**Background**

Machine shops that load lathes and machining centres by hand cannot staff their second and third shifts. The integrators who build cells for them want a floor-mounted six-axis industrial robot arm to carry workpieces between conveyor and machines. We sell to these integrators from a catalogue, and we already make the controller cabinet. This brief covers the arm.

**Goals**

- Payload 30 kg, gripper included, with its centre of mass up to 150 mm beyond the tool face.
- Reach 1800 mm, from the first axis to the wrist centre.
- At least 300° of swing about the base, so that one arm serves machines on both sides.
- At least 130°/s on each of the three main axes, reached within 0.5 s from rest at full reach and load.
- Twelve signal wires and an 8 mm air line for the gripper, available near the forearm.
- Any cable can be replaced with the arm on its anchors and its links assembled.

**Constraints**

- 300 arms a year, at a works cost of no more than €9,000 each without the cabinet.
- Mass no more than 300 kg; one crane hook must carry the arm upright.
- Floor plate: four M16 anchors on a 335 mm square, and two 12 mm pins 260 mm apart on the line of the front anchors.
- Tool face to ISO 9409-1-63-4-M6.
- The cabinet supplies six servo outputs from three-phase 380 V, and 24 V for brakes. The arm must hold its load when power fails.
- The main axes must be stopped mechanically if control is lost at full speed, load and reach.
- Coolant splash, oil mist and chips.
- We have machining, sheet-metal, welding, painting and assembly shops. Regular suppliers cover castings, forgings, extrusions, mouldings, rubber, gears, heat treatment, electronics and drives.

**Design reasoning**

J1 to J6 are the axes from floor to tool.

**1. What full stretch asks of the drives**

The worst case is the arm straight and level, with the load's centre 150 mm beyond the tool face. That centre is then 1.88 m from the shoulder: 30 × 9.81 × 1.88 = 553 Nm. The links add an estimated 660 Nm, so J2 holds about 1210 Nm. At the wrist the same load asks 30 × 9.81 × 0.272 = 80 Nm of J5.

**2. A plain serial arm, without balancer or linkage**

A spring balancer would relieve J2, but a size 125N cycloidal reducer is rated at 1225 Nm, just above the estimate of section 1. A parallel linkage could move the elbow's motor and reducer to the shoulder. That saves 15.5 kg × 9.81 × 0.75 m = 114 Nm, but adds a rod and bearings and limits how far the arm folds. Both lose, also on cost.

The lengths are 195 mm from J1 to J2, 750 mm to J3, then 845 mm forward and 140 mm up to the wrist centre. Together they reach 1802 mm. The upper arm bolts to one side of the J2 and J3 reducers, whose own bearings carry it. The other side is free for motors.

**3. Iron to the elbow, aluminium beyond**

The 15 Nm left at J2 is less than 1 kg at the wrist centre. Elbow, forearm, wrist and hand are therefore A356. Base, turret and upper arm are ductile iron, which is stiffer and cheaper where its weight has a short lever. The upper arm's waist is 150 × 88 mm with 10 mm walls. As a plain box it sees about 20 MPa at J2's peak. The forearm's neck is 78 mm across with a 6.5 mm wall, and sees 40 MPa at 970 Nm.

**4. Motors and reducers**

All motors turn at 3000 rpm and have spring-applied brakes. J1 and J2 share one motor type, and so do J5 and J6, which keeps buying simple.

| Axis | Motor, ratio | Speed | Rated / peak |
|---|---|---|---|
| J1 | 4.5 kW, 125 | 144°/s | 1400 / 4000 Nm |
| J2 | 4.5 kW, 121 | 149°/s | 1225 / 3060 Nm |
| J3 | 1.5 kW, 121 | 149°/s | 500 / 1500 Nm |
| J4 | 1 kW, 69 × 42/46 | 285°/s | 150 / 450 Nm |
| J5 | 400 W, 100 × 30/24 | 144°/s | 87 / 204 Nm |
| J6 | 400 W, 50 × 30/24 | 288°/s | 33 / 73 Nm |

With J2 and J3 on a 0.45 s ramp to full speed together, I estimate 2740 Nm at J2, 1260 Nm at J3 and 970 Nm of tilt on J4's main bearing, which is rated at 1160 Nm. All three are to be tested.

**5. Getting fifteen leads past the base axis**

A hollow J1 reducer would let the cables through its middle, but the motor must then stand aside and drive through extra gears. The cost aim decides for a solid reducer with the motor upright on top. The harness lies in a 48 mm hose round the reducer and its pedestal and turns back on itself at 75 mm radius, 7.5 times the thickest cable. A 170 × 100 mm hand hole behind the connector panel gives access to this loop.

**6. A hollow roll axis**

The wrist leads must turn with J4, and outside the forearm they would snag on machine doors. J4 is therefore a hollow reducer. Its motor stands 66 mm aside and drives it through a hardened spur pair of module 1.5. A steel sleeve with a 24 mm bush leads the cables through. The wrist has its own plugged loom, whose 16 mm plugs pass the bush one at a time.

**7. Motors inside the wrist**

Driving J5 and J6 from behind the elbow would need nested shafts through the same hollow. The two 400 W motors weigh 3.4 kg and cost J2 only 48 Nm, so they lie across the wrist body. Each drives through a 5M belt under a side cover. J6 continues through a cross shaft and a mitre pair, so its motor also turns with J5; the controller must correct for that.

**8. Stops that yield before the castings**

Each main axis ends on 42CrMo4 pins in polyurethane sleeves. At J3, 1500 Nm at a 78 mm lever is 19 kN, which the pin bears elastically. In an overrun it bends, taking up 140 J, is drawn by its M6 thread and is renewed.

**Making 300 a year**

- *Links and side covers:* sand castings, the links with cores, machined at their seats. Patterns suit this volume; welded links would need jigs, stress relief and as much milling. Cast walls have draft, and most machined faces have about 3 mm of stock.
- *Flanges, pulleys, bevel shafts and housings, stop pins:* turned, then milled or broached where needed.
- *Roll gears:* 16MnCr5, hobbed, hardened and ground.
- *Connector box, sheet covers, brackets, clamp frames and bars:* laser-cut, and bent where needed, without dies of their own.
- *Bought:* motors, reducers, belts, mitre gears, bearings, seals, connectors and cables.

**Assembly and service**

1. Screw the J1 and J2 reducers to the turret, set it on the base and bolt J1 from below. Fit both motors.
2. Hang the upper arm on J2. Build the elbow on a bench and bolt it on.
3. Add the forearm tube, then the wrist with its hand. Pilots centre these joints and diamond pins clock them.
4. Plug the wrist loom, tension the belts by sliding the motor plates, and close the covers.
5. Lay the harness, fit hatch and clamps, then connector box and panel. Clamp blocks are slit, so a cable is changed with its plug on.
6. Grease, set the zeros and calibrate.

**Check against the brief**

- *Payload 30 kg at 150 mm:* J2 has about 1% in hand on estimated links, so this is not shown until they are weighed. Above 672 Nm of links J2 needs a larger reducer. At J5 the load takes 80 Nm and the hand's own weight adds an estimated 3 Nm, against 87 Nm rated. So J5 has about 5% in hand if it holds the load level without pause; the hand is to be weighed, and J5 to be tested for heating. A reducer of ratio 80 would be faster, but is rated at 82 Nm and would miss by about 1%. Ratio 100 is usually rated at 87 Nm in this size, and 204 Nm at peak, both to be confirmed by the supplier.
- *Reach 1800 mm:* met, 1802 mm.
- *Swing 300°:* met, 330°.
- *130°/s:* met, 144°/s at the slowest main axis.
- *Within 0.5 s:* not shown yet, and closest when J2 and J3 start together with the load at 150 mm. J5 then needs 30 × (9.8 + 13.6) × 0.272 = 191 Nm for the load. With the hand's own mass that is 191 + 3 × 23.4 / 9.8 = 198 Nm, against 204 Nm at peak. The 6 Nm left must also turn the load about its own centre, so a bulky one needs a larger J5 reducer. Ratio 80 would give 178 Nm and need about 0.6 s. The 0.45 s ramp of section 4 would take about 230 Nm, so with this load the controller must hold a joint start to 260°/s² on each axis, which is 130°/s in 0.5 s. The start is to be timed with the full load.
- *Gripper supply:* met, by a 12-pole socket and an 8 mm union on the elbow bracket.
- *Cable replacement:* provided for up to the elbow by hand hole and slit clamps; to be tried on the first arm. Missed for the wrist loom: its plugs do not pass the press seal, which comes out only with the wrist unbolted. The seal's discs must be split and its screw, whose head faces the tube, turned round, so that it comes out through the wrist's motor room.
- *Mass 300 kg:* estimated at 260 kg, to be weighed. Three M12 eye threads on the turret serve one hook, with J2 leaned 20 to 45° back and J3 square or lower; to be tried.
- *Floor and tool faces:* met, by 18 mm holes on a 335 mm square, 12 mm pin holes 260 mm apart in line with the front ones, and four M6 on a 63 mm circle.
- *Supply and power failure:* six 380 V motors for six outputs, all with 24 V brakes. J2's must hold 1210 / 121 = 10 Nm, a rating still to be had from the supplier; holding to be tested.
- *Overrun:* missed at J3. The load alone brings 0.5 × 30 × (2.6 × 1.13)² = 130 J and the pushing motor 1500 × 3.5 / 78 = 67 J, but the pin takes 140 J over 3.5 mm. J3 needs a stop with more travel. J1 and J2 are to be worked out, all three to be tested, and the buyers asked about bent pins.
- *Splash and chips:* gaskets, lip seals and a felt ring at the turret; to be tested, also in oil mist. The small cover on the drum's front closes two holes into the cable room, which would let coolant in under a bare sheet. It has a rubber gasket, 2 mm thick because the face under it stays as cast.
- *€9,000:* not costed; the parts list must be priced before release. The solid J1 reducer, shared motors, stock belts and absence of a balancer serve it.

Two further risks remain: the flex life of the J1 loop, to be proved on a rig, and the hollow J4 reducer, whose size and tilt rating the supplier must confirm.

design.py (build123d, millimetres) builds the pieces and their assembly, and ends with product, the parts list, where each made piece names the folder of its shop programs. Part 1 of 5:

FILE: design.py
"""Six-axis industrial robot arm, 30 kg payload, 1800 mm reach.

In every link X points forward, Y to the robot's left and Z up; the upper arm has its Z outward.
"""
import math
from bisect import bisect
from dataclasses import dataclass
from functools import cache
from itertools import accumulate

from build123d import *


# ---- Axes and pose
SHOULDER_X, SHOULDER_Z = 195, 480
ARM_LENGTH = 750
ELBOW_RISE, FOREARM_LENGTH = 140, 845
FLANGE_X = 122
ARM_LEAN, FOREARM_LIFT = 41.5, 28.7  # back from upright; up from level
ARM_Y = -100  # output faces of the shoulder and elbow reducers, on the robot's right

# ---- Shop practice
STOCK = 3  # on cast faces that are machined
DRAFT = 1.2  # on cast walls
PRINT = 35  # length of core prints
LEAD_IN = 0.8
PILOT_PLAY = 0.04  # comes off each spigot's diameter
PILOT_DEPTH = 4
TIGHT = 0.02  # interference of a dowel or a bearing's ring in its seat
EDGE_BREAK = 0.4  # milled on the open edges of machined faces, and not drawn; small pieces are tumbled instead
PITCH = {3: 0.5, 4: 0.7, 5: 0.8, 6: 1.0, 8: 1.25, 10: 1.5, 12: 1.75}
TAP_DRILL = {3: 2.5, 4: 3.3, 5: 4.2, 6: 5.0, 8: 6.8, 10: 8.5, 12: 10.2}
CLEARANCE = {3: 3.4, 4: 4.5, 5: 5.5, 6: 6.6, 8: 9, 10: 11, 12: 13.5}
CAP_HEAD = {3: (5.5, 2.5), 4: (7, 3), 5: (8.5, 4), 6: (10, 5), 8: (13, 6), 10: (16, 8), 12: (18, 10)}  # across, hexagon
KEYS = {4: (1.5, 1.8), 5: (2, 2.3), 6: (2.5, 2.8), 8: (3, 3.3)}  # DIN 6885: key and hub keyway, above the shaft
CLINCH = {4: (7.9, 2, 5.4), 5: (8.7, 2, 6.4), 6: (11, 4, 8.7)}  # body, height, shank
# A pilot centres each flanged joint, and a diamond pin only clocks it: its lands bear along the bolt circle, and leave 0.1 each way across it.
# The head is shut in between the face that takes the shank and the floor of a blind hole.
DIAMOND = {4: (3, 6), 5: (4, 6), 6: (4, 8), 8: (6, 10), 10: (8, 10)}  # by the head's diameter: the shank's, and the length of each
DIAMOND_LAND, DIAMOND_PLAY = 0.2, 0.04  # width of the lands for each mm of head; their play in the hole
GREASE_THREAD, GREASE_PLUG = (10, 1), 8  # M10 x 1; the plug's length
SEAL_CORD, SEAL_GROOVE = 2.5, (6, 3.4, 2)  # from a reducer's flange, wide, deep
FACE_RING, J5_RING, J6_RING = 60, 54, 44  # bores of the O-rings on the outputs of J1 to J3, of J5 and of J6
SEAT_PLAY = 0.01  # of a bearing's standing ring in its H7 seat
THIN_CORD, THIN_ROOM = 2, 1.6  # the roll axis's O-rings, free and squeezed
POINT = math.tan(math.radians(20))  # height of a 140 degree drill point, for each mm of radius
MARK, MARK_DEPTH, ZERO_PIN = 3, 6, 8  # notches and pin holes by which the axes are set to zero
# An end stop is a 42CrMo4 pin in a polyurethane sleeve. It bears its drive's peak; in an overrun it bends before its socket gives, and is renewed.
# J1 and J2, in iron: 25 kN at 16 mm above the socket is 390 MPa in the pin, which hinges at 80 kN.
# J3, in aluminium: a thin neck on a thick shank. The peak, 19 kN at its tip, is 600 MPa; it hinges at 40 kN, with 150 MPa in the socket, and takes up 140 J over 3.5 mm.
BUFFER = (26, 26)  # across the sleeve, high
STOP_PIN, STOP_SOCKET, STOP_HEAD, STOP_TIGHT = 22, 40, (25, 3), 0.04
J3_NECK, J3_SHANK, J3_SLEEVE = 20, (30, 58), (19.5, 30, 2)  # across; across, long; bore before it is stretched on, outside, above the shoulder


@dataclass(frozen=True)
class Ring:
    """A bolt circle: so many screws of that size, the first at the start angle."""
    count: int
    circle: float
    size: int
    start: float = 0

    @property
    def spots(self):
        return tuple(polar(self.circle / 2, self.start + 360 * k / self.count) for k in range(self.count))


@dataclass(frozen=True)
class Reducer:
    """Sizes of a reducer of that class, to be checked against the supplier's drawing; lengths run from its output face toward the motor."""
    flange: float
    pilot: float
    barrel: float
    output: float
    length: float
    under: float  # the flange's face toward the output
    seat: float  # the flange's face toward the motor
    case_bolts: Ring
    output_bolts: Ring
    tapped: float  # depth of the output's threads
    dowel: int
    bore: float
    ratio: float
    grams: int

    @property
    def dowel_spots(self):
        return ((self.output_bolts.circle / 2, 0),)


@dataclass(frozen=True)
class Motor:
    """A servo motor of a standard frame; lengths run back from its flange."""
    flange: float
    body: float
    notch: float
    lengths: tuple  # to the end of the flange, the stator, the brake and the encoder
    cap: float  # a round encoder cap, or 0
    pilot: tuple
    shaft: tuple
    key: int
    end_tap: int
    bolts: Ring
    sockets: tuple  # place and thread of the power and the encoder socket; the threads differ, so that the plugs cannot be swapped
    grams: int
    end_sockets: tuple = ()  # spot and thread of each, where they stand on the rear end instead


# Reducers: two-stage cycloidal on J1 to J3; on J4 a hollow single-stage one, whose roller main bearing takes 1160 Nm of tilt; strain wave on J5 and J6
J1 = Reducer(238, 202, 200, 170, 104, 45, 73, Ring(12, 221, 10, 15), Ring(12, 135, 12, 15), 20, 10, 42, 125, 22100)
J2 = Reducer(221, 186, 184, 160, 80, 35, 55, Ring(12, 204, 10, 15), Ring(12, 125, 12, 15), 21, 10, 42, 121, 13900)
J3 = Reducer(183, 151, 150, 126, 69, 30, 48, Ring(12, 168, 8, 15), Ring(10, 100, 10, 18), 18, 8, 34, 121, 8900)
J4 = Reducer(145, 120, 120, 100, 58, 12, 32, Ring(12, 133, 6, 15), Ring(8, 80, 8, 22.5), 14, 6, 46, 69, 5500)
J5 = Reducer(107, 67, 86, 64, 40, 27, 37, Ring(8, 96, 5, 22.5), Ring(8, 42, 6, 22.5), 10, 4, 22, 100, 1500)
J6 = Reducer(102, 82, 80, 74, 36, 16, 26, Ring(8, 91, 4, 22.5), Ring(8, 63, 5, 22.5), 9.5, 5, 22, 50, 980)

# Servo motors with shaft seal, brake and absolute encoder; all are wound for their rated torque at 3000 rpm
MOTOR_4500W = Motor(128, 120, 20, (14, 165, 212, 250), 0, (110, 6), (24, 36), 8, 8, Ring(4, 145, 8, 45), ((135, 26), (231, 23)), 12100)  # its short shaft ends before the J2 spur stage
MOTOR_1500W = Motor(100, 100, 17, (10, 105, 148, 173), 88, (95, 3), (19, 45), 6, 6, Ring(4, 115, 8, 45), ((76, 26), (131, 18)), 6600)
MOTOR_1KW = Motor(86, 86, 14, (10, 120, 162, 186), 78, (80, 3), (16, 35), 5, 5, Ring(4, 100, 6, 45), ((136, 20), (172, 18)), 4300)
MOTOR_400W = Motor(60, 60, 10, (7, 66, 98, 116), 0, (50, 3), (14, 30), 5, 5, Ring(4, 70, 4, 45), (), 1700, (((-10, -11), 15), ((-10, 11), 12)))


# ---- Sketching and machining helpers
def polar(radius, angle):
    return radius * math.cos(math.radians(angle)), radius * math.sin(math.radians(angle))


def corners(length, width):
    return tuple((i * length / 2, j * width / 2) for i, j in ((1, 1), (-1, 1), (-1, -1), (1, -1)))


def top(z, x=0, y=0):
    return Plane((x, y, z), (1, 0, 0), (0, 0, 1))


def bottom(z, x=0, y=0):
    return Plane((x, y, z), (1, 0, 0), (0, 0, -1))


def left(y, x=0, z=0):
    return Plane((x, y, z), (1, 0, 0), (0, 1, 0))


def right(y, x=0, z=0):
    return Plane((x, y, z), (1, 0, 0), (0, -1, 0))


def front(x, y=0, z=0):
    return Plane((x, y, z), (0, 1, 0), (1, 0, 0))


def back(x, y=0, z=0):
    return Plane((x, y, z), (0, 1, 0), (-1, 0, 0))


def radial(axis, radius, angle, height):
    """The plane that touches a cylinder round that plane's normal."""
    return Plane(axis.location * Plane((*polar(radius, angle), height), (0, 0, 1), (*polar(1, angle), 0)).location)


def outline(points):
    """A flat face through points (x, y), or (x, y, radius) where the corner is rounded."""
    with BuildSketch() as sketch:
        with BuildLine():
            Polyline(*[p[:2] for p in points], close=True)
        make_face()
        for p in points:
            if len(p) > 2:
                fillet(sketch.vertices().sort_by_distance((p[0], p[1], 0))[0], p[2])
    face = sketch.face()
    return face if face.normal_at().Z > 0 else -face


def turned(profile, plane=Plane.XY):
    """The solid of a profile (radius, height) about the plane's normal."""
    with BuildPart() as part:
        revolve(Plane.XZ * outline(profile), Axis.Z)
    return plane * part.part


def tube(inner, outer, low, high):
    """The profile of a plain ring, by its diameters."""
    return [(inner / 2, low), (outer / 2, low), (outer / 2, high), (inner / 2, high)]


def drafted(face, height, edge=0, angle=DRAFT):
    """A face drawn along its normal with draft, and the far edge rounded."""
    plane = Plane(face.center(), z_dir=face.normal_at())
    with BuildPart() as part:
        extrude(face, height)
        draft(part.faces().sort_by(Axis(plane.origin, plane.z_dir))[1:-1], plane, angle)
        if edge:
            fillet(part.faces().sort_by(Axis(plane.origin, plane.z_dir))[-1].edges(), edge)
    return part.part


def spread(face, reach, edge=0, angle=DRAFT):
    """A face on the parting, drawn both ways with draft."""
    return drafted(face, reach, edge, angle).fuse(drafted(-face, reach, edge, angle))


def blend(casting, shape, radius=4):
    """Adds a boss or pad to the casting that is being built, with a fillet where the two meet."""
    add(shape)
    fillet(casting.edges(Select.NEW), radius)


def slab(x0, x1, y0, y1, radius=0):
    """A rectangle by its limits."""
    return outline([(x, y, radius) if radius else (x, y) for x, y in ((x0, y0), (x1, y0), (x1, y1), (x0, y1))])


@dataclass(frozen=True)
class Holes:
    """Holes into a plane: "drill", "tap" or "ream"; through, or blind with the drill's point; head: a counterbore."""
    name: str
    plane: Plane
    spots: tuple
    d: float
    depth: float
    kind: str = "drill"
    through: bool = False
    head: tuple = ()
    fine: float = 0  # the pitch of a fine thread

    @property
    def pitch(self):
        return self.fine or PITCH.get(self.d, 0)

    @property
    def drill(self):
        return {"drill": self.d, "tap": self.d - self.fine if self.fine else TAP_DRILL.get(self.d), "ream": round(self.d - (0.2 if self.d < 13 else 0.5), 1)}[self.kind]

    @property
    def drilled(self):
        return self.depth + (0 if self.through else {"drill": 0, "tap": 2.5 * self.pitch, "ream": 2}[self.kind])

    def cutter(self):
        r, core = self.d / 2, self.drill / 2
        mouth = [(0, STOCK), (self.head[0] / 2, STOCK), (self.head[0] / 2, -self.head[1]), (r, -self.head[1])] if self.head else [(0, 1), (r, 1)]
        if self.through:
            return turned(mouth + [(r, -self.depth - 1), (0, -self.depth - 1)])
        rest = [] if self.kind == "drill" else [(core, -self.depth), (core, -self.drilled)]
        return turned(mouth + [(r, -self.depth), *rest, (0, -self.drilled - core * POINT)])

    def places(self, lift=0):
        return [self.plane.location * Pos(x, y, lift) for x, y in self.spots]

    def threads(self):
        return [{"male": False, "d": self.d, "pitch": self.pitch, "from": list(p.position), "to": list((p * Pos(0, 0, -self.depth)).position)} for p in self.places() if self.kind == "tap"]


def tapped(name, plane, ring, depth, through=False):
    return Holes(name, plane, ring.spots, ring.size, depth, "tap", through)


def shank_hole(head):
    """The hole that a diamond pin is pressed into."""
    return DIAMOND[head][0] - TIGHT


def cleared(name, plane, ring, depth, head=()):
    return Holes(name, plane, ring.spots, CLEARANCE[ring.size], depth, "drill", True, head)


def grease_ports(name, plane, spots, wall):
    """Holes for DIN 906 taper plugs and DIN 71412 nipples."""
    return Holes(name, plane, spots, GREASE_THREAD[0], wall, "tap", True, fine=GREASE_THREAD[1])


@dataclass(frozen=True)
class Seat:
    """A faced disc, or a ring outside "island", with stepped bores (diameter, depth), each with a lead-in; clear: the height cut above the face."""
    name: str
    plane: Plane
    face: float
    steps: tuple = ()
    clear: float = STOCK + 2
    island: float = 0

    def cutter(self):
        profile, level = [(self.island / 2, self.clear), (self.face / 2, self.clear), (self.face / 2, 0)], 0
        for d, depth in self.steps:
            profile += [(d / 2 + LEAD_IN, -level), (d / 2, -level - LEAD_IN), (d / 2, -depth)]
            level = depth
        return turned(profile + [(self.island / 2, -level)])

    def places(self):
        return [self.plane.location]


def stop_socket(plane):
    return Holes("stop pin's socket", plane, ((0, 0),), STOP_PIN, STOP_SOCKET, "ream")


def lifting_thread(plane):
    """For a DIN 580 M12 eye bolt, which is taken out before the robot works."""
    return Holes("lifting eye", plane, ((0, 0),), 12, 21, "tap")


def face_groove(name, plane, bore=FACE_RING):
    """The groove of the O-ring that seals a reducer's output face."""
    (_, wide, deep), outside = SEAL_GROOVE, bore + 2 * SEAL_CORD
    return Seat(name, plane.offset(-deep), outside, clear=deep + 1, island=outside - 2 * wide)


@dataclass(frozen=True)
class Flat:
    """A pad that is milled flat over that length and width; radius: the cutter's, where it is closed in."""
    name: str
    plane: Plane
    length: float
    width: float
    clear: float = STOCK + 3
    radius: float = 0

    def cutter(self):
        return Solid.extrude(slab(-self.length / 2, self.length / 2, -self.width / 2, self.width / 2, self.radius), (0, 0, self.clear))

    def places(self):
        return [self.plane.location]


@dataclass(frozen=True)
class Mark:
    """A zero mark: a notch that runs out along the plane's X from its round end at the origin."""
    name: str
    plane: Plane
    depth: float = MARK_DEPTH
    length: float = 5

    def cutter(self):
        with BuildPart() as notch:
            with BuildSketch(top(-self.depth, self.length / 2)):
                SlotCenterToCenter(self.length, MARK)
            extrude(amount=self.depth + 1)
        return notch.part

    def places(self):
        return [self.plane.location]


def machine(*features):
    """Cuts seats, flats, marks and holes from the part that is being built."""
    cutters = [(feature.cutter(), feature.places()) for feature in features]
    add([place * cutter for cutter, places in cutters for place in places], mode=Mode.SUBTRACT)


# ---- Lofted bodies
def section(x, y0, y1, z0, z1, n, mid, slope, side):
    """The outline across X at x: y0 to y1 wide at height mid, z0 to z1 high. n: 2 an ellipse, 3 full, 6 nearly square; (above, below) if they differ. Both halves lean in from mid by slope, the draft."""
    y, half, edges = (y0 + y1) / 2, (y1 - y0) / 2, []
    for high, power in zip((z1 - mid, z0 - mid), n if isinstance(n, tuple) else (n, n)):
        if abs(high) < 1e-6:
            edges.append(Edge.make_line((x, y1, mid), (x, y0, mid)))
            continue
        lean = min(slope * abs(high), 0.6 * half)
        turns = [k * math.pi / 400 for k in range(401)]
        rise = [abs(math.sin(t)) ** (2 / power) if 0 < k < 400 else 0 for k, t in enumerate(turns)]
        fine = [Vector(x, y + (half - lean * r) * math.copysign(abs(math.cos(t)) ** (2 / power), math.cos(t)), mid + high * r) for t, r in zip(turns, rise)]
        run = [0, *accumulate((b - a).length for a, b in zip(fine, fine[1:]))]
        spots = [(bisect(run, s := run[-1] * k / 12) - 1, s) for k in range(1, 12)]
        points = [fine[0], *(fine[i] + (fine[i + 1] - fine[i]) * ((s - run[i]) / (run[i + 1] - run[i])) for i, s in spots), fine[-1]]
        ways = [Vector(0, -lean, way * high).normalized() * (run[-1] / 12) for way in (1, -1)]
        edges.append(Edge.make_spline(points, ways, parameters=list(range(13)), scale=False))
    return Wire([edges[side < 0], Edge.make_line((x, y0, mid), (x, y1, mid))] if side else edges)


def rounded(s, depth, how):
    """Rows that close the end s over depth: a "dome", a barrel about "y" or "z" (which narrows at its tip, for draft), or "flat" with an edge of that radius."""
    x, y0, y1, z0, z1, n, mid = s
    y, out = (y0 + y1) / 2, []
    for f in (0.12, 0.2, 0.3, 0.4, 0.5, 0.6, 0.7, 0.8, 0.87, 0.93, 0.97, 0.99, 1):
        fy, fz = {"dome": (f, f), "y": (1, f), "z": (f, 1 - (1 - f) ** 4 * 1.3), "flat": (1, 1)}[how]
        edge = abs(depth) * (1 - f) * (how == "flat")
        out.append((x + depth * (1 - math.sqrt(1 - f * f)), y + (y0 - y) * fy + edge, y + (y1 - y) * fy - edge, mid + (z0 - mid) * fz + edge, mid + (z1 - mid) * fz - edge, n, mid))
    return out


def even(rows):
    """Rows at even steps, on curves that pass through the given ones and never overshoot them: a loft through uneven sections bulges."""
    flat = [(*r[:5], *(r[5] if isinstance(r[5], tuple) else (r[5], r[5])), r[6]) for r in rows]
    steps = [math.hypot(b[0] - a[0], max(abs(v - u) for u, v in zip(a[1:5], b[1:5]))) for a, b in zip(flat, flat[1:])]
    rates = [[(v - u) / h for u, v in zip(a, b)] for a, b, h in zip(flat, flat[1:], steps)]
    slopes = [rates[0], *([2 * p * q / (p + q) if p * q > 0 else 0 for p, q in zip(a, b)] for a, b in zip(rates, rates[1:])), rates[-1]]
    out, count = [], min(max(round(sum(steps) / 15), 20), 40)
    for i in range(count):
        s, k = i * sum(steps) / (count - 1), 0
        while k < len(steps) - 1 and s > steps[k]:
            s, k = s - steps[k], k + 1
        t, h = s / steps[k], steps[k]
        r = [(1 + 2 * t) * (1 - t) ** 2 * a + t * (1 - t) ** 2 * h * p + t * t * (3 - 2 * t) * b + t * t * (t - 1) * h * q for a, b, p, q in zip(flat[k], flat[k + 1], slopes[k], slopes[k + 1])]
        out.append((*r[:5], (r[5], r[6]), r[7]))
    return out


def laid(rows, wall, start, end, past):
    rows = [(*r[:5], r[5] if len(r) > 5 else 2.5, r[6] if len(r) > 6 else (r[3] + r[4]) / 2) for r in rows]
    if wall:
        slope = lambda k, i: (rows[min(k + 1, len(rows) - 1)][i] - rows[max(k - 1, 0)][i]) / (rows[min(k + 1, len(rows) - 1)][0] - rows[max(k - 1, 0)][0])
        rows = [(r[0], *(r[i] + wall * math.hypot(1, slope(k, i)) * (1 if i % 2 else -1) for i in range(1, 5)), *r[5:]) for k, r in enumerate(rows)]
    for way, how in ((1, start), (-1, end)):
        first, rest = (rows[0], rows[1:]) if way > 0 else (rows[-1], rows[-2::-1])
        first = (first[0] + way * (wall if how else -past * bool(wall)), *first[1:])
        rows = ((rounded(first, way * max(how[0] - wall, 1), how[1]) if how else [first]) + rest)[::way]
    return even(rows)


def body(rows, wall=0.0, start=None, end=None, side=0, past=1.0, draft=1.5, at=Plane.XY):
    """A smooth solid along X through rows (x, y0, y1, z0, z1, n, mid); n and mid may be left off; mid = z0 (a flat bottom) is for solid bodies with square or dome ends only.
    start, end: (depth, "dome", "y", "z" or "flat") closes that end inside the first or last x, round or with an edge radius, and the next row lies further in than depth; None cuts it square and leaves it open.
    With wall: the room inside, which runs past an open end. side: 1 or -1 gives only what lies above or below mid; a room then reaches 1 past it, so that a half shell is the one less the other. at: where X, Y and Z lie."""
    rows = [(*r[:6], r[6] - side * bool(wall)) for r in laid(rows, wall, start, end, past)]
    near = [(rows[max(k - 1, 0)], rows[min(k + 1, len(rows) - 1)]) for k in range(len(rows))]
    steep = [min(math.hypot(1, max(abs(b[1] - a[1]), abs(b[2] - a[2])) / (b[0] - a[0])), 4) for a, b in near]
    return Solid.make_loft([at * section(*r, math.tan(math.radians(draft)) * s, side) for r, s in zip(rows, steep)])


# ---- Base
FOOT, FOOT_CORNER, FOOT_TOP, FOOT_RELIEF, FOOT_STRIP = 380, 24, 18, 3, 50
ANCHOR_SQUARE, ANCHOR_HOLE, LOCATOR_Y = 335, 18, 130  # M16 anchors and two 12 mm locating pins
DRUM_R, DRUM_TOP = 183, 228.5
DRUM_TAPER = 4.2  # draft of the drum
DRUM_WALL = 10
PEDESTAL_R, PEDESTAL_WALL, PEDESTAL_DECK = 97, 13, 24  # inside the drum
J1_OUTPUT_Z = 132
SHEET = 2
BOX_HALF, BOX_FRONT, BOX_REAR, BOX_TOP, BOX_BOTTOM, PANEL_LEAN = 145, -122, -307, 166, 5, 13.5
BOX_SCREW_X, BOX_SCREW_Z = -131, (48, 90, 132)
WING_END, FLOOR_END = -145, -299  # cast seats and floor of the connector box
FLOOR_EARTH, EARTH_STAR = top(FOOT_TOP - 2, -250, -90), Ring(4, 24, 5, 45)  # the star point, with a screw for each earth lead
SLOT, GROMMET, GROMMET_SCREWS = 48, (68, 94), corners(52, 78)  # window, outline and screws of a harness clamp
# The J1 loop is laid, greased and drawn out through a hand hole in the drum, behind the connector panel; the hatch over it carries the harness's clamp
HATCH_X, HATCH_Z, HAND_HOLE, HATCH_PAD = -192, 78, (170, 100), (102, 156)  # the pad's half width and top
HATCH, HATCH_SCREWS, WINDOW_Z = (200, 112, 5), corners(184, 88), 62
HATCH_FACE, WINDOW = back(HATCH_X, 0, HATCH_Z), back(HATCH_X - HATCH[2], 0, WINDOW_Z)
DRAIN, DRUM_SEAL = (8, (100, -100)), (347, 361, 4)  # a hole in the cable room's floor; the felt ring on the rim
STOP_R, STOP_BOSS, STOP_BOSS_Z = 222, 56, BOX_TOP + 3
ACCESS_X, ACCESS_SIZE, ACCESS_Z, ACCESS_PITCH = 189.5, (28, 172), 130, 76
ACCESS_FACE = front(ACCESS_X, 0, FOOT_TOP) * Rot(-DRAFT, 0, 0) * Pos(0, ACCESS_Z - FOOT_TOP)
ACCESS_SCREWS = tuple((0, k * ACCESS_PITCH) for k in (-1, 0, 1))

BASE_UNDERSIDE = {
    "front strip": Flat("front strip", bottom(0, (FOOT - FOOT_STRIP) / 2), FOOT_STRIP + 8, FOOT + 4, STOCK + 1),
    "rear strip": Flat("rear strip", bottom(0, -(FOOT - FOOT_STRIP) / 2), FOOT_STRIP + 8, FOOT + 4, STOCK + 1),
    "deck": cleared("bolt spot faces", bottom(J1_OUTPUT_Z - PEDESTAL_DECK - 2), J1.output_bolts, 3, (21, 2)),
    "anchors": Holes("anchor holes", bottom(0), corners(ANCHOR_SQUARE, ANCHOR_SQUARE), ANCHOR_HOLE, FOOT_TOP, through=True),
    "locators": Holes("locating holes", bottom(0), ((ANCHOR_SQUARE / 2, LOCATOR_Y), (ANCHOR_SQUARE / 2, -LOCATOR_Y)), 12, FOOT_TOP, "ream", True),
    "drain": Holes("drain", bottom(FOOT_RELIEF), (DRAIN[1],), DRAIN[0], FOOT_TOP - FOOT_RELIEF, through=True),
}
BASE_TOP = {
    "rim": Seat("drum rim", top(DRUM_TOP), 2 * DRUM_R + 16),
    "boss": Seat("stop boss", top(DRUM_TOP, -STOP_R), 2 * STOP_BOSS),
    "seat": Seat("J1 output seat", top(J1_OUTPUT_Z + PILOT_DEPTH), 2 * PEDESTAL_R + 6, ((J1.output, PILOT_DEPTH),)),
    "bolts": cleared("J1 output bolts", top(J1_OUTPUT_Z), J1.output_bolts, PEDESTAL_DECK),
    "dowel": Holes("J1 dowel", top(J1_OUTPUT_Z), J1.dowel_spots, shank_hole(J1.dowel), PEDESTAL_DECK + 2, "ream", True),
    "grease": grease_ports("J1 grease inlet", top(J1_OUTPUT_Z), ((0, 0),), PEDESTAL_DECK + 2),
    "groove": face_groove("J1 O-ring groove", top(J1_OUTPUT_Z)),
    "earth face": Seat("earth spot face", FLOOR_EARTH, 72, clear=3),
    "earth": tapped("earth screws", FLOOR_EARTH, EARTH_STAR, FOOT_TOP - BOX_BOTTOM - 4, True),
    "stop": stop_socket(top(DRUM_TOP, -STOP_R)),
    "zero": Mark("J1 zero mark", Plane((0, 0.5 - DRUM_R, DRUM_TOP), (0, -1, 0), (0, 0, 1))),
}
ANCHOR_FACES = [Seat("anchor spot face", top(FOOT_TOP - 2, x, y), 34, clear=3) for x, y in corners(ANCHOR_SQUARE, ANCHOR_SQUARE)]
BASE_SIDES = [{
    "seat": Flat("box seat", side(way * (BOX_HALF - SHEET), BOX_FRONT - 17, BOX_TOP / 2 + 15.5), 36, BOX_TOP - 6, 10, 8),
    "screws": Holes("box screws", side(way * (BOX_HALF - SHEET), BOX_SCREW_X), tuple((0, -way * z) for z in BOX_SCREW_Z), 5, 12, "tap"),
} for side, way in ((left, 1), (right, -1))]
BASE_FRONT = {
    "screws": Holes("cover screws", Plane(ACCESS_FACE), ACCESS_SCREWS, 5, 14, "tap", True),
    "sight": Holes("sight hole", Plane(ACCESS_FACE), ((0, ACCESS_PITCH / 2),), 18, 14, through=True),
    "gun": Holes("grease gun's way", Plane(ACCESS_FACE), ((0, -ACCESS_PITCH / 2),), 18, ACCESS_X - PEDESTAL_R + PEDESTAL_WALL + 2, through=True),  # to the J1 nipple
}
BASE_HATCH = Holes("hatch screws", HATCH_FACE, HATCH_SCREWS, 5, 12, "tap")


@cache
def base_skin():
    """The base as cast, outside: drawn along Z and parted at the top of the foot."""
    wing, boss = BOX_HALF - SHEET + 4.5, STOP_BOSS / 2
    with BuildPart() as skin:
        add(drafted(bottom(FOOT_TOP) * slab(-FOOT / 2, FOOT / 2, -FOOT / 2, FOOT / 2, FOOT_CORNER), FOOT_TOP + STOCK))
        with BuildSketch(right(FOOT)):
            with Locations((0, -STOCK)):
                Trapezoid(FOOT - 2 * FOOT_STRIP + 6, STOCK + FOOT_RELIEF, 60, align=(Align.CENTER, Align.MIN))
        extrude(amount=2 * FOOT, mode=Mode.SUBTRACT)
        blend(skin, drafted(bottom(FOOT_TOP) * slab(FLOOR_END, -FOOT / 2 + 10, -BOX_HALF + 6, BOX_HALF - 6, 6), FOOT_TOP - BOX_BOTTOM - 2), 3)
        add(turned([(0, FOOT_TOP), (DRUM_R + DRUM_TAPER, FOOT_TOP), (DRUM_R, DRUM_TOP + STOCK), (0, DRUM_TOP + STOCK)]))
        blend(skin, drafted(top(FOOT_TOP) * slab(WING_END, -90, -wing, wing, 6), BOX_TOP - FOOT_TOP - 6), 3)
        blend(skin, drafted(top(STOP_BOSS_Z) * outline([(-170, -boss - 8), (-170, boss + 8), (-STOP_R - boss, boss, 22), (-STOP_R - boss, -boss, 22)]), DRUM_TOP + STOCK - STOP_BOSS_Z))
        blend(skin, drafted(top(FOOT_TOP) * slab(170, ACCESS_X, -21, 21), DRUM_TOP + STOCK - FOOT_TOP), 2)
        blend(skin, Solid.extrude(top(FOOT_TOP) * slab(HATCH_X, -135, -HATCH_PAD[0], HATCH_PAD[0], 4), (0, 0, HATCH_PAD[1] - FOOT_TOP)), 3)
    return skin.part


@cache
def base_rooms():
    """The cable room round the pedestal with its hand hole, and the pedestal's hollow; both run on into their core prints."""
    inner, deck = DRUM_R - DRUM_WALL, J1_OUTPUT_Z + PILOT_DEPTH + STOCK
    with BuildPart() as cable_room:
        add(turned([(0, deck), (PEDESTAL_R, deck, 3), (PEDESTAL_R + 3, FOOT_TOP, 10), (inner + DRUM_TAPER, FOOT_TOP, 8), (inner - 1, DRUM_TOP + PRINT), (0, DRUM_TOP + PRINT)]))
        with BuildSketch(HATCH_FACE.offset(PRINT)):
            RectangleRounded(*HAND_HOLE, 20)
        extrude(amount=HATCH_X - PRINT + PEDESTAL_R + 20)
    hollow, ceiling = PEDESTAL_R - PEDESTAL_WALL, J1_OUTPUT_Z - PEDESTAL_DECK - 2
    return cable_room.part, turned([(0, -PRINT), (hollow + 2, -PRINT), (hollow + 3.2, FOOT_TOP), (hollow, ceiling, 5), (0, ceiling)])


def make_base():
    with BuildPart() as base:
        add(base_skin())
        add(base_rooms(), mode=Mode.SUBTRACT)
        for setting in (BASE_UNDERSIDE, BASE_TOP, *BASE_SIDES, BASE_FRONT):
            machine(*setting.values())
        machine(*ANCHOR_FACES, BASE_HATCH)
    return base.part


# ---- Turret
TABLE_R, TABLE_Z = 185, (232, 256)
SKIRT_R = 123  # carries the J1 reducer
COLUMN_R, J1_MOTOR_Z = 92, 340
COLUMN_WALL = 14
COLUMN_RIBS = ((20, 278, 290), (56, 282, 324))  # from, low, high
SHOULDER_R, SHOULDER_FACE, J2_MOTOR_Y = 112, 12, 20
UPRIGHT_BACK, UPRIGHT_TOE, UPRIGHT_RIM = 73, 162, 13
BUTTRESS_X, BUTTRESS_Y, BUTTRESS_Z = (74, 99), 110, (514, 455)
LUG_Z, LUG_Y, LUG_X = 273, 174, -32
# Three slings to one hook carry the robot with J2 20 to 45 back and J3 square or below: the centre of mass then lies between their eyes
LEFT_EYE = top(LUG_Z + 2, LUG_X, LUG_Y - 18)
RIGHT_EYE, SHOULDER_EYE = top(LUG_Z + 2, -85, -88), top(SHOULDER_Z + 102, SHOULDER_X - 30, -3)
DOG_R, DOG_WIDTH = 232, 64
OUTLET_X, OUTLET_Z = -148, 260  # where the harness rises through the table
SLOT_MOUTH = (74, 249)  # the outlet flares below that height, so that the moving harness meets no edge
POST_X, POST_Y, POST_Z, POST_WIDTH, POST_SCREWS = 10, -146, 268, 76, ((0, -16), (0, 16))
BUFFER_R, BUFFER_ANGLE = 125, 28  # on the upper arm, ahead of its centre line
STOP_RIB_R, STOP_RIB_START = (114, 140), 8  # inside, outside; degrees past the buffer at each end of the range
STOP_RIB_BACK = 69  # flat there, to clear the J1 motor
STOP_BRACE_Y, STOP_BRACE_Z = -60, 552  # a brace ties the rear stop face to the shoulder, short of the buffer's tip
J2_ZERO = -36  # a pin passes through the arm into the stop rib at this angle
J2_RANGE = (-80, 150)  # forward from upright
INPUT_SEAL = {MOTOR_4500W: (40, 55, 8), MOTOR_1500W: (32, 45, 7)}  # sleeve, outside, width
J1_SEAT_Z, J2_SEAT_Y = J1_OUTPUT_Z + J1.seat, ARM_Y + J2.seat


def seal_depth(motor):
    return motor.pilot[1] + 4 + INPUT_SEAL[motor][2]


def motor_seat(name, plane, motor, wall):
    """The pilot of a motor, the seat of the lip seal on its input gear, and the way on through the wall."""
    sleeve, outside, _ = INPUT_SEAL[motor]
    return Seat(name, plane, motor.pilot[0] + 4, ((motor.pilot[0], motor.pilot[1] + 2), (outside, seal_depth(motor)), (sleeve + 4, wall + 1)))


def case_depth(reducer):
    return reducer.length - reducer.seat + 4


def case_seat(name, plane, reducer, face, clear=STOCK + 2):
    return Seat(name, plane, face, ((reducer.pilot, case_depth(reducer)),), clear)


TURRET_UNDERSIDE = {
    "table": Seat("table", bottom(TABLE_Z[0]), 2 * TABLE_R + 4, clear=7, island=2 * SKIRT_R + 6),
    "seat": case_seat("J1 case seat", bottom(J1_SEAT_Z), J1, 2 * SKIRT_R + 4),
    "bolts": tapped("J1 case bolts", bottom(J1_SEAT_Z), J1.case_bolts, 20),
    "zero": Mark("J1 zero mark", Plane((0, 0.5 - TABLE_R, TABLE_Z[0]), (0, -1, 0), (0, 0, -1))),
}
TURRET_TOP = {
    "pad": Flat("J1 motor face", top(J1_MOTOR_Z, -14), 164, 2 * COLUMN_R + 6),
    "seat": motor_seat("J1 motor seat", top(J1_MOTOR_Z), MOTOR_4500W, 30),
    "bolts": tapped("J1 motor screws", top(J1_MOTOR_Z), MOTOR_4500W.bolts, 15),
    "outlet": Flat("grommet face", top(OUTLET_Z, OUTLET_X), GROMMET[0] + 12, GROMMET[1] + 12),
    "outlet screws": Holes("grommet screws", top(OUTLET_Z, OUTLET_X), GROMMET_SCREWS, 5, 12, "tap"),
    "post": Flat("harness post face", top(POST_Z, POST_X, POST_Y), 44, POST_WIDTH + 4),
    "post screws": Holes("harness post screws", top(POST_Z, POST_X, POST_Y), POST_SCREWS, 6, 12, "tap"),
    "grease": grease_ports("J1 grease outlet", top(J1_MOTOR_Z), ((0, -72),), 42),
    "lug": Flat("lifting lug", LEFT_EYE, 44, 40),
    "right lug": Seat("lifting lug", RIGHT_EYE, 32, clear=8),
    "shoulder lug": Seat("lifting face", SHOULDER_EYE, 31, clear=12),
    "eye": lifting_thread(LEFT_EYE), "right eye": lifting_thread(RIGHT_EYE), "shoulder eye": lifting_thread(SHOULDER_EYE),
}
TURRET_RIGHT = {
    "seat": case_seat("J2 case seat", right(J2_SEAT_Y, SHOULDER_X, SHOULDER_Z), J2, 2 * SHOULDER_R + 2),
    "bolts": tapped("J2 case bolts", right(J2_SEAT_Y, SHOULDER_X, SHOULDER_Z), J2.case_bolts, 20),
    "zero": Holes("J2 zero pin", right(ARM_Y + 17, SHOULDER_X, SHOULDER_Z), (polar(BUFFER_R, 90 - J2_ZERO + BUFFER_ANGLE),), ZERO_PIN, 8, "ream"),
}
TURRET_LEFT = {
    "pad": Flat("J2 motor face", left(J2_MOTOR_Y, SHOULDER_X, SHOULDER_Z), 138, 140),
    "seat": motor_seat("J2 motor seat", left(J2_MOTOR_Y, SHOULDER_X, SHOULDER_Z), MOTOR_4500W, J2_MOTOR_Y - J2_SEAT_Y - case_depth(J2)),
    "bolts": tapped("J2 motor screws", left(J2_MOTOR_Y, SHOULDER_X, SHOULDER_Z), MOTOR_4500W.bolts, 15),
    "grease": grease_ports("J2 grease ports", left(SHOULDER_FACE, SHOULDER_X, SHOULDER_Z), ((0, 83), (0, -83)), SHOULDER_FACE - J2_SEAT_Y - case_depth(J2)),
    "fixing": Holes("fixing thread", left(SHOULDER_FACE, SHOULDER_X, SHOULDER_Z), ((14, -100),), 6, 10, "tap"),
}
COLUMN_PORTS = [grease_ports("J1 level plug", radial(Plane.XY, COLUMN_R, angle, z), ((0, 0),), COLUMN_WALL + 1) for angle, z in ((78, 274), (126, 296))]


def stop_rib(inner, braced=False):
    """The outline of the rib that runs round the shoulder from one stop face to the other, or on into the rear face's brace."""
    rear, fore = (90 - limit - BUFFER_ANGLE - way * STOP_RIB_START for limit, way in zip(J2_RANGE, (-1, 1)))
    start, outer = 90 if braced else rear, STOP_RIB_R[1]
    with BuildSketch() as rib:
        with BuildLine():
            inside = CenterArc((0, 0), inner, start, (fore - start) % 360)
            outside = CenterArc((0, 0), outer, start, (fore - start) % 360)
            Line(inside @ 0, outside @ 0)
            Line(inside @ 1, outside @ 1)
        make_face()
        add(slab(STOP_RIB_BACK - SHOULDER_X, outer, -outer, STOP_BRACE_Z - SHOULDER_Z), mode=Mode.INTERSECT)
        fillet(rib.vertices(), 3)
    return right(0, SHOULDER_X, SHOULDER_Z) * (rib.face() if rib.face().normal_at().Z > 0 else -rib.face())


@cache
def turret_skin():
    """The turret as cast, outside: drawn along Y and parted through the base axis."""
    low, high = TABLE_Z
    parting, reach, centre = right(0), TABLE_R + 5, (SHOULDER_X, SHOULDER_Z)
    with BuildSketch() as upright:
        with BuildLine():
            boss = CenterArc(centre, SHOULDER_R, -62, 200)
            TangentArc(boss @ 0, (UPRIGHT_TOE, low + 8), tangent=-(boss % 0))
            slope = boss @ 1 + (boss % 1) * ((UPRIGHT_BACK - (boss @ 1).X) / (boss % 1).X)
            Polyline(boss @ 1, slope, (UPRIGHT_BACK, low + 8), (UPRIGHT_TOE, low + 8))
        make_face()
    with BuildSketch() as panel:
        offset(upright.sketch, -UPRIGHT_RIM)
        with Locations(centre):
            Circle(SHOULDER_R + 1, mode=Mode.SUBTRACT)
        add(slab(BUTTRESS_X[1] + 3, SHOULDER_X + 40, high + 8, SHOULDER_Z - 60), mode=Mode.INTERSECT)
        fillet(panel.vertices(), 5)
    with BuildPart() as table:
        add(turned([(0, low - 10), (TABLE_R, low - 10), (TABLE_R, high + 10), (0, high + 10)]))
        add(spread(parting * slab(-reach - 10, reach + 10, low - 5.6, high), reach), mode=Mode.INTERSECT)
    with BuildPart() as column:
        add(turned([(0, J1_SEAT_Z - 10), (SKIRT_R, J1_SEAT_Z - 10), (SKIRT_R, high - 10), (COLUMN_R + 14, high - 6), (COLUMN_R, high + 6, 14), (COLUMN_R, J1_MOTOR_Z + 10), (0, J1_MOTOR_Z + 10)]))
        add(spread(parting * slab(-reach, reach, J1_SEAT_Z - 4.6, J1_MOTOR_Z + 4), reach), mode=Mode.INTERSECT)
    with BuildPart() as buttress:
        extrude(front(BUTTRESS_X[0] - 5) * outline([(0, low + 6), (LUG_Y - 16, low + 6), (LUG_Y - 17, LUG_Z, 6), (BUTTRESS_Y + 4, LUG_Z + 2, 16), (BUTTRESS_Y, BUTTRESS_Z[1], 20), (0, BUTTRESS_Z[0] - 3)]), 45)
        add(drafted(-(parting * slab(*BUTTRESS_X, low - 10, BUTTRESS_Z[0] + 10, 5)), reach), mode=Mode.INTERSECT)
    with BuildPart() as skin:
        add([table.part, column.part])
        add(drafted(parting * upright.face(), 2 - J2_SEAT_Y, 1, 1.5))
        add(drafted(-(parting * upright.face()), SHOULDER_FACE, 5, 1.5))
        add(drafted(right(SHOULDER_FACE) * panel.face(), 10, 3, 4), mode=Mode.SUBTRACT)  # the upright carries J1's torque, so its right side is left full
        add(buttress.part)
        half = MOTOR_4500W.flange / 2 + 2.5
        blend(skin, drafted(left(SHOULDER_FACE - 2, *centre) * slab(-half, half, -half, half, 14), J2_MOTOR_Y + STOCK - SHOULDER_FACE + 2, angle=3))
        # Lifting lugs, the pads of the harness post and outlet, the stop dog, and the ribs from buttress to column
        blend(skin, drafted(-(parting * slab(LUG_X - 17, LUG_X + 17, low + 4, LUG_Z + 7.5, 5)), LUG_Y, 1))
        blend(skin, drafted(parting * slab(POST_X - 17, POST_X + 17, low + 4, POST_Z + 5.5, 5), 27 - POST_Y, 1))
        x, y, _ = RIGHT_EYE.origin
        add(drafted(parting * slab(x - 19, x + 19, low + 4, LUG_Z + 6.5, 5), 19 - y, 1))
        add(spread(parting * slab(OUTLET_X - GROMMET[0] / 2 - 5, OUTLET_X + GROMMET[0] / 2 + 3, low + 5, OUTLET_Z + STOCK, 2), GROMMET[1] / 2 + 2))
        add(spread(parting * slab(TABLE_R - 20, DOG_R, low + 3, high + 1, 3), DOG_WIDTH / 2))
        for k, (start, *heights) in enumerate(COLUMN_RIBS):
            add(drafted(-(parting * slab(start, BUTTRESS_X[0] + 8 + k, *heights, 3)), COLUMN_R + 1 - k, 1.5))
        # The rib whose ends the shoulder's buffer meets just past each end of the range, on its root and brace
        add(drafted(stop_rib(SHOULDER_R - 12, braced=True), 2 - J2_SEAT_Y, angle=1.1))
        add(drafted(stop_rib(STOP_RIB_R[0], braced=True), -STOP_BRACE_Y, angle=1.1))
        add(drafted(stop_rib(STOP_RIB_R[0]), -ARM_Y - 17, 2, 1.1))
        add(turned([(0, 0), (J2.pilot / 2 - STOCK - 1, 0, 4), (J2.pilot / 2 - STOCK, 32), (0, 32)], right(J2_SEAT_Y + case_depth(J2) - STOCK, *centre)), mode=Mode.SUBTRACT)
    return skin.part


@cache
def turret_rooms():
    """The hollow of the column and the harness outlet, with their core prints."""
    floor, hollow, pilot = J1_SEAT_Z + case_depth(J1) - STOCK, COLUMN_R - COLUMN_WALL, J1.pilot / 2 - STOCK
    column = turned([(0, J1_SEAT_Z - PRINT), (pilot, J1_SEAT_Z - PRINT), (pilot, floor, 3), (hollow, floor, 3), (hollow, J1_MOTOR_Z - 30, 14), (19, J1_MOTOR_Z - 30, 3), (19, J1_MOTOR_Z + PRINT), (0, J1_MOTOR_Z + PRINT)])
    flare, throat = SLOT_MOUTH
    sections = ((TABLE_Z[0] - PRINT, flare), (TABLE_Z[0] - 4, flare), (throat, SLOT), (OUTLET_Z + PRINT, SLOT))
    with BuildPart() as outlet:
        loft([top(z, OUTLET_X) * slab(-SLOT / 2 + 1, SLOT / 2, -wide / 2, wide / 2, 7) for z, wide in sections], ruled=True)
    return column, outlet.part


def make_turret():
    with BuildPart() as turret:
        add(turret_skin())
        add(turret_rooms(), mode=Mode.SUBTRACT)
        for setting in (TURRET_UNDERSIDE, TURRET_TOP, TURRET_RIGHT, TURRET_LEFT):
            machine(*setting.values())
        machine(*COLUMN_PORTS)
    return turret.part


# ---- Upper arm: X along it from the shoulder axis, Z outward from the reducers' output faces
ARM_INNER = -12
ARM_PARTING, ARM_WALL = 6, 10
ARM_HUB = (98, 80)
# x, half width, height of the outer face
ARM_SECTIONS = ((-ARM_HUB[0], ARM_HUB[0], 40), (10, ARM_HUB[0], 48), (90, 92, 62), (180, 83, 73), (280, 77, 76), (400, 75, 76), (560, 75, 73), (660, 77, 60), (740, ARM_HUB[1], 47), (ARM_LENGTH + ARM_HUB[1], ARM_HUB[1], 40))
ARM_ROOM_X = (112, 662)
ARM_DECKS = (22, 20)  # under the heads of the output bolts
ARM_OUTLETS, ARM_OUTLET_Z = (215, 545), 79
CORE_HOLE, CORE_HOLE_X = 40, ARM_OUTLETS[0]
ARM_ENDS = ((0, J2, ARM_DECKS[0], "J2"), (ARM_LENGTH, J3, ARM_DECKS[1], "J3"))
BUFFER_SPOT = polar(BUFFER_R, -BUFFER_ANGLE)
J3_ZERO = (100, 30)  # a pin passes through the arm into an ear of the elbow, with J3 square: radius, angle ahead of the arm
ARM_EARTH = top(73.5, 462)

ARM_INSIDE = {
    **{f"{n} seat": Seat(f"{n} output seat", bottom(-PILOT_DEPTH, x), 2 * hub + 4, ((r.output, PILOT_DEPTH),), 10) for (x, r, _, n), hub in zip(ARM_ENDS, ARM_HUB)},
    **{f"{n} bolts": cleared(f"{n} output bolts", bottom(0, x), r.output_bolts, deck) for x, r, deck, n in ARM_ENDS},
    **{f"{n} dowel": Holes(f"{n} dowel", bottom(0, x), r.dowel_spots, shank_hole(r.dowel), deck + 2, "ream", True) for x, r, deck, n in ARM_ENDS},
    **{f"{n} grease": grease_ports(f"{n} grease port", bottom(0, x), ((0, 0),), deck) for x, _, deck, n in ARM_ENDS},
    **{f"{n} groove": face_groove(f"{n} O-ring groove", bottom(0, x)) for x, _, _, n in ARM_ENDS},
    "core hole": Seat("core hole", bottom(ARM_INNER + 1, CORE_HOLE_X), CORE_HOLE + 9, ((CORE_HOLE, 7), (CORE_HOLE - 3, ARM_WALL + 1))),
    "buffer face": Seat("buffer face", bottom(ARM_INNER + 2, *BUFFER_SPOT), 30),
    "buffer": stop_socket(bottom(ARM_INNER + 2, *BUFFER_SPOT)),
    "J2 zero": Holes("J2 zero pin", bottom(ARM_INNER), (polar(BUFFER_R, -BUFFER_ANGLE),), ZERO_PIN, 74, "ream", True),
    "J3 zero": Holes("J3 zero pin", bottom(ARM_INNER, ARM_LENGTH), (polar(J3_ZERO[0], 180 - J3_ZERO[1]),), ZERO_PIN, 74, "ream", True),
}
ARM_OUTSIDE = {
    **{f"{n} deck": Seat(f"{n} bolt face", top(deck, x), r.output_bolts.circle + CAP_HEAD[r.output_bolts.size][0] + 4) for x, r, deck, n in ARM_ENDS},
    **{f"outlet {k}": Flat("grommet face", top(ARM_OUTLET_Z, x), GROMMET[0] + 12, GROMMET[1] + 12) for k, x in enumerate(ARM_OUTLETS)},
    "outlet screws": Holes("grommet screws", top(ARM_OUTLET_Z), tuple((x + i, j) for x in ARM_OUTLETS for i, j in GROMMET_SCREWS), 5, 9.5, "tap"),
    "earth face": Seat("earth spot face", ARM_EARTH, 44),
    "earth": Holes("earth screw", ARM_EARTH, ((0, 0),), 5, ARM_WALL, "tap", True),
}


@cache
def arm_skin():
    """The upper arm as cast, outside: drawn along Z, with a bolt pocket at each end."""
    rows = [(x, -half, half, ARM_INNER, high, (4, 7), ARM_PARTING) for x, half, high in ARM_SECTIONS]
    with BuildPart() as skin:
        add(body(rows, start=(ARM_HUB[0], "z"), end=(ARM_HUB[1], "z"), draft=2))
        for x in ARM_OUTLETS:
            blend(skin, drafted(top(ARM_OUTLET_Z - 17, x) * slab(-GROMMET[0] / 2 - 4, GROMMET[0] / 2 + 4, -GROMMET[1] / 2 - 4, GROMMET[1] / 2 + 4, 10), 17 + STOCK, angle=4))
        for x, reducer, deck, _ in ARM_ENDS:
            r = (reducer.output_bolts.circle + CAP_HEAD[reducer.output_bolts.size][0]) / 2 + 6
            add(turned([(0, deck + 2), (r, deck + 2, 3), (r + 7, deck + 60), (0, deck + 60)], top(0, x)), mode=Mode.SUBTRACT)
    return skin.part


@cache
def arm_room():
    """The hollow of the upper arm, with prints through the two harness outlets and the core hole."""
    inner = [(x, half - ARM_WALL, high - ARM_WALL) for x, half, high in ARM_SECTIONS if ARM_ROOM_X[0] + 30 < x < ARM_ROOM_X[1] - 30]
    rows = [(x, -half, half, ARM_INNER + ARM_WALL, high, (4, 5), ARM_PARTING + 8) for x, half, high in [(ARM_ROOM_X[0] + 24, 76, 58), *inner, (ARM_ROOM_X[1], 66, 50)]]
    with BuildPart() as room:
        add(body(rows, start=(18, "dome"), end=(18, "dome"), draft=2))
        for x in ARM_OUTLETS:
            add(drafted(top(40, x) * slab(-SLOT / 2 - 1, SLOT / 2 + 1, -SLOT / 2 - 1, SLOT / 2 + 1, 8), ARM_OUTLET_Z + PRINT - 40))
        add(turned([(0, -8), (CORE_HOLE / 2 - 3.5, -8), (CORE_HOLE / 2 - 4.7, PRINT + 8), (0, PRINT + 8)], bottom(0, CORE_HOLE_X)))
    return room.part


def make_upper_arm():
    with BuildPart() as arm:
        add(arm_skin())
        add(arm_room(), mode=Mode.SUBTRACT)
        machine(*ARM_INSIDE.values(), *ARM_OUTSIDE.values())
    return arm.part

# ---- Elbow housing: origin on the elbow axis
ELBOW_R, ELBOW_FACE_R, ELBOW_FACE, J3_MOTOR_Y = 93, 84, 18, 25
ROLL_R, GEAR_CASE_R, GEAR_CASE_X = 75, 63, (103, 154)
J4_OUTPUT_X = 222
ROLL_MODULE, ROLL_TEETH, PINION_ROOM = 1.5, (46, 42), (74, 45)  # on the motor and on the reducer; across, deep
J4_MOTOR_Y = ROLL_MODULE * sum(ROLL_TEETH) / 2
GEAR_ROOM = (51, 123)  # radius, rear wall
ROLL_BEARING, ROLL_BEARING_X, SLEEVE_SEAL_X = (40, 52, 7), 121, 106.5  # 6808, behind the roll gear
SLEEVE = (28, 32)  # bore, outside
ELBOW_WEB = (183, 74)  # where the web's front edge meets the roll housing
# Two haunches lead the web's upper edge round into the gear case: a wide one under the service bracket, a higher one between bracket and sleeve. Outline and width
ELBOW_HAUNCHES = ((((62, 78), (62, 91), (100, 94, 22), (108, 122, 4), (126, 122, 4), (126, 78)), 66), (((50, 78), (50, 91), (90, 96, 30), (105, 124), (115, 124), (115, 78)), 27))
ELBOW_POCKETS = (((84, 30, 4), (97, 16, 4), (116, 48, 4), (92, 48, 4)), ((58, 58, 4), (88, 56, 4), (92, 78, 4), (44, 72, 4)), ((97, 56, 4), (126, 56, 4), (140, 68, 4), (100, 74, 4)))
J3_RANGE = (-70, 135)  # up from square
J3_STOP_R, J3_STOP_ANGLES, BUFFER_BOSS = 123, (33, 82), 28  # the pins meet the arm's edges 5 degrees past each end
J3_BUFFERS = tuple(polar(J3_STOP_R, angle) for angle in J3_STOP_ANGLES)
BUFFER_RIB = ((-30, 80), (-8, 120), (42, 120), (80, 80))
J3_EAR = polar(J3_ZERO[0], J3_ZERO[1] - 90)
BRACKET_RISE, BRACKET_SCREWS = 20, ((-40, -10), (-64, -10))  # above the roll axis, and so clear of the arm; a straight driver passes over the stop's boss
BRACKET_PAD = (74, 16, 44)  # wide, and its edges above the roll axis
J3_SEAT_Y, J4_SEAT_X = ARM_Y + J3.seat, J4_OUTPUT_X - J4.seat
J3_BUFFER_Y = ARM_Y + BUFFER[1] + 2
J4_MOTOR_FACE = back(GEAR_CASE_X[0], J4_MOTOR_Y, ELBOW_RISE)
ROLL_BACK = back(GEAR_CASE_X[0], 0, ELBOW_RISE)

ELBOW_RIGHT = {
    "seat": case_seat("J3 case seat", right(J3_SEAT_Y), J3, 2 * ELBOW_R + 2, J3_SEAT_Y - J3_BUFFER_Y + STOCK),
    "bolts": tapped("J3 case bolts", right(J3_SEAT_Y), J3.case_bolts, 20),
    **{f"buffer {k}": Seat("stop pin's socket", right(J3_BUFFER_Y, *spot), 2 * BUFFER_BOSS + 2, (J3_SHANK,)) for k, spot in enumerate(J3_BUFFERS)},
    "zero": Holes("J3 zero pin", right(J3_SEAT_Y - 2), (J3_EAR,), ZERO_PIN, 12, "ream"),
}
ELBOW_LEFT = {
    "pad": Seat("J3 motor face", left(J3_MOTOR_Y), 144),
    "seat": motor_seat("J3 motor seat", left(J3_MOTOR_Y), MOTOR_1500W, J3_MOTOR_Y - J3_SEAT_Y - case_depth(J3)),
    "bolts": tapped("J3 motor screws", left(J3_MOTOR_Y), MOTOR_1500W.bolts, 18),
    "grease": grease_ports("J3 grease ports", left(ELBOW_FACE), ((0, 66), (-24, 63)), ELBOW_FACE - J3_SEAT_Y - case_depth(J3)),
}
ELBOW_FRONT = {
    "seat": case_seat("J4 case seat", front(J4_SEAT_X, 0, ELBOW_RISE), J4, 2 * ROLL_R + 4),
    "bolts": tapped("J4 case bolts", front(J4_SEAT_X, 0, ELBOW_RISE), J4.case_bolts, 17),
    "bearing": Seat("seats of gear bearing and sleeve seal", front(ROLL_BEARING_X, 0, ELBOW_RISE), ROLL_BEARING[1] + 8, (
        (ROLL_BEARING[1] + SEAT_PLAY, ROLL_BEARING[2]), (INPUT_SEAL[MOTOR_1500W][1], ROLL_BEARING_X - SLEEVE_SEAL_X), (SLEEVE[1] + 3, ROLL_BEARING_X - GEAR_CASE_X[0] + STOCK + 2))),
    "zero": Mark("J4 zero mark", front(J4_SEAT_X, ROLL_R - 0.5, ELBOW_RISE)),
}
ELBOW_BACK = {
    "face": Flat("J4 motor face", back(GEAR_CASE_X[0], J4_MOTOR_Y + 14, ELBOW_RISE + 4), 156, 96, radius=31.5),
    "pad": Flat("bracket face", back(GEAR_CASE_X[0], 0, ELBOW_RISE + BRACKET_PAD[1] + 28.5), 2 * BRACKET_PAD[0] + 4, 63),
    "motor": Seat("J4 motor seat", J4_MOTOR_FACE, MOTOR_1KW.pilot[0] + 2, ((MOTOR_1KW.pilot[0], MOTOR_1KW.pilot[1] + THIN_ROOM), PINION_ROOM)),
    "bolts": tapped("J4 motor screws", J4_MOTOR_FACE, MOTOR_1KW.bolts, 11.5),
    "bracket": Holes("bracket screws", ROLL_BACK, tuple((x, y - BRACKET_RISE) for x, y in BRACKET_SCREWS), 5, 11, "tap"),
    "grease": grease_ports("J4 grease outlet", ROLL_BACK, ((0, -40),), GEAR_ROOM[1] - GEAR_CASE_X[0]),
}
MOTOR_BLOCK = MOTOR_1KW.flange / 2 + 7, J4_MOTOR_Y + MOTOR_1KW.flange / 2 + 3  # half its height; its side
GEAR_PORTS = [*(grease_ports(f"J4 grease {name}", radial(front(0, 0, ELBOW_RISE), ROLL_R, angle, GEAR_CASE_X[1] + 5), ((0, 0),), ROLL_R - GEAR_ROOM[0]) for name, angle in (("inlet", 45), ("vent", 80))),
              grease_ports("pinion's drain", left(MOTOR_BLOCK[1], GEAR_CASE_X[1] - 16, ELBOW_RISE - 29), ((0, 0),), 32)]


@cache
def elbow_skin():
    """The elbow housing as cast, outside: drawn along Y and parted through the roll axis."""
    parting, axis, rear = right(0), front(0, 0, ELBOW_RISE), GEAR_CASE_X[0] - 4

    def web(radius, sweep):
        with BuildSketch() as sketch:
            with BuildLine():
                boss = CenterArc((0, 0), radius, 90, sweep)
                TangentArc(boss @ 1, ELBOW_WEB, tangent=boss % 1)
                Polyline(ELBOW_WEB, (ELBOW_WEB[0], 120), (rear + 12, 120), (rear + 12, radius), boss @ 0)
            make_face()
        return parting * (sketch.face() if sketch.face().normal_at().Z > 0 else -sketch.face())

    with BuildPart() as barrel:
        add(turned([(0, rear - 5), (GEAR_CASE_R, rear - 5), (GEAR_CASE_R, GEAR_CASE_X[1] - 14, 8), (ROLL_R, GEAR_CASE_X[1] - 2, 8), (ROLL_R, J4_SEAT_X + 10), (0, J4_SEAT_X + 10)], axis))
        add(spread(parting * slab(GEAR_CASE_X[0] + 0.5, J4_SEAT_X + 3.6, 0, 2 * ELBOW_RISE), ROLL_R + 5), mode=Mode.INTERSECT)
    with BuildPart() as skin:
        add([drafted(web(ELBOW_R, 260), 2.5 - J3_SEAT_Y, 1.5), drafted(-web(ELBOW_FACE_R, 251), ELBOW_FACE, 5)])
        for pocket in ELBOW_POCKETS:
            add(drafted(right(ELBOW_FACE + 1) * outline(pocket), 13, 2, 4), mode=Mode.SUBTRACT)
        add(barrel.part)
        add([drafted(parting * outline(points), width, 2, 1.5) for points, width in ELBOW_HAUNCHES])
        half, side = MOTOR_BLOCK
        add(drafted(-(parting * slab(rear - 0.5, GEAR_CASE_X[1] + 2, ELBOW_RISE - half, ELBOW_RISE + half, 5)), side, 1))
        add(drafted(parting * slab(rear - 0.5, rear + 22, ELBOW_RISE + BRACKET_PAD[1], ELBOW_RISE + BRACKET_PAD[2], 3), BRACKET_PAD[0], 1))
        half = MOTOR_1500W.flange / 2 + 2.5
        blend(skin, drafted(left(ELBOW_FACE - 2) * slab(-half, half, -half, half, 12), J3_MOTOR_Y + STOCK - ELBOW_FACE + 2, angle=3))
        boss = [(0, 0), (BUFFER_BOSS + 1.5, 0), (BUFFER_BOSS, 2 - J3_BUFFER_Y, 1), (0, 2 - J3_BUFFER_Y)]
        add([drafted(parting * outline(BUFFER_RIB), -J3_BUFFER_Y - 4, 1.5), *(turned(boss, right(0, *spot)) for spot in J3_BUFFERS)])
        add(turned([(0, 0), (12, 0), (10.8, 2 - J3_SEAT_Y, 1), (0, 2 - J3_SEAT_Y)], right(0, *J3_EAR)))
        add(turned([(0, 0), (J3.pilot / 2 - STOCK - 1, 0, 4), (J3.pilot / 2 - STOCK, 30), (0, 30)], right(J3_SEAT_Y + case_depth(J3) - STOCK)), mode=Mode.SUBTRACT)
    return skin.part


@cache
def elbow_room():
    """The gear room of the roll axis, with a print at each end."""
    r, rear = GEAR_ROOM
    return turned([(0, rear - 20 - PRINT), (14, rear - 20 - PRINT), (14, rear), (r, rear, 3), (r + 1, J4_SEAT_X + PRINT), (0, J4_SEAT_X + PRINT)], front(0, 0, ELBOW_RISE))


def make_elbow_housing():
    with BuildPart() as elbow:
        add(elbow_skin())
        add(elbow_room(), mode=Mode.SUBTRACT)
        for setting in (ELBOW_RIGHT, ELBOW_LEFT, ELBOW_FRONT, ELBOW_BACK):
            machine(*setting.values())
        machine(*GEAR_PORTS)
    return elbow.part


# ---- Forearm tube: origin in the middle of its rear face
TUBE_X, TUBE_LENGTH = 240, 232
TUBE_FLANGE, NECK_FLANGE = (ROLL_R, 17), (53, 12)  # radius, thickness
TUBE_R = (46, 39)
TUBE_WALL = 6.5
TUBE_SPIGOTS, SPIGOT_LENGTH = (50, 66), 3.5
ROOT_CONE, ROOT_RIB = (72, 90), 30  # radius at the flange, and where it runs out; the ribs that are left of it between the bolts
TUBE_BOSSES, TUBE_BOSS_Z = (100, 188), 50
TUBE_BOLTS, NECK_BOLTS = Ring(4, 126, 10, 45), Ring(8, 92, 6, 22.5)
TUBE_DOWEL, NECK_DOWEL = ((TUBE_BOLTS.circle / 2, 0),), ((NECK_BOLTS.circle / 2, 0),)
TUBE_PIN, NECK_PIN = 6, 5
TUBE_BACK = {
    "bolts": cleared("roll flange bolts", back(0), TUBE_BOLTS, TUBE_FLANGE[1] + 3),
    "dowel": Holes("roll flange dowel", back(0), TUBE_DOWEL, TUBE_PIN, DIAMOND[TUBE_PIN][1] + 0.5, "ream"),
}
TUBE_FRONT = {
    "bolts": cleared("wrist screws", front(TUBE_LENGTH), NECK_BOLTS, NECK_FLANGE[1]),
    "dowel": Holes("wrist dowel", front(TUBE_LENGTH), NECK_DOWEL, NECK_PIN, DIAMOND[NECK_PIN][1] + 0.5, "ream"),
    "spot faces": Holes("bolt spot faces", front(TUBE_FLANGE[1] + 1), TUBE_BOLTS.spots, CLEARANCE[TUBE_BOLTS.size], 3, through=True, head=(19, 2)),
}
TUBE_TOP = {"bosses": Holes("fixing bosses", top(TUBE_BOSS_Z), tuple((x, 0) for x in TUBE_BOSSES), 6, 8, "tap")}
TUBE_DRAIN = Holes("drain", bottom(-TUBE_R[1], TUBE_LENGTH - 34), ((0, 0),), 5, TUBE_WALL, through=True)
TUBE_NECK = (TUBE_R[1] + 1, TUBE_LENGTH - NECK_FLANGE[1] - 6)  # where the turned back of the front flange begins
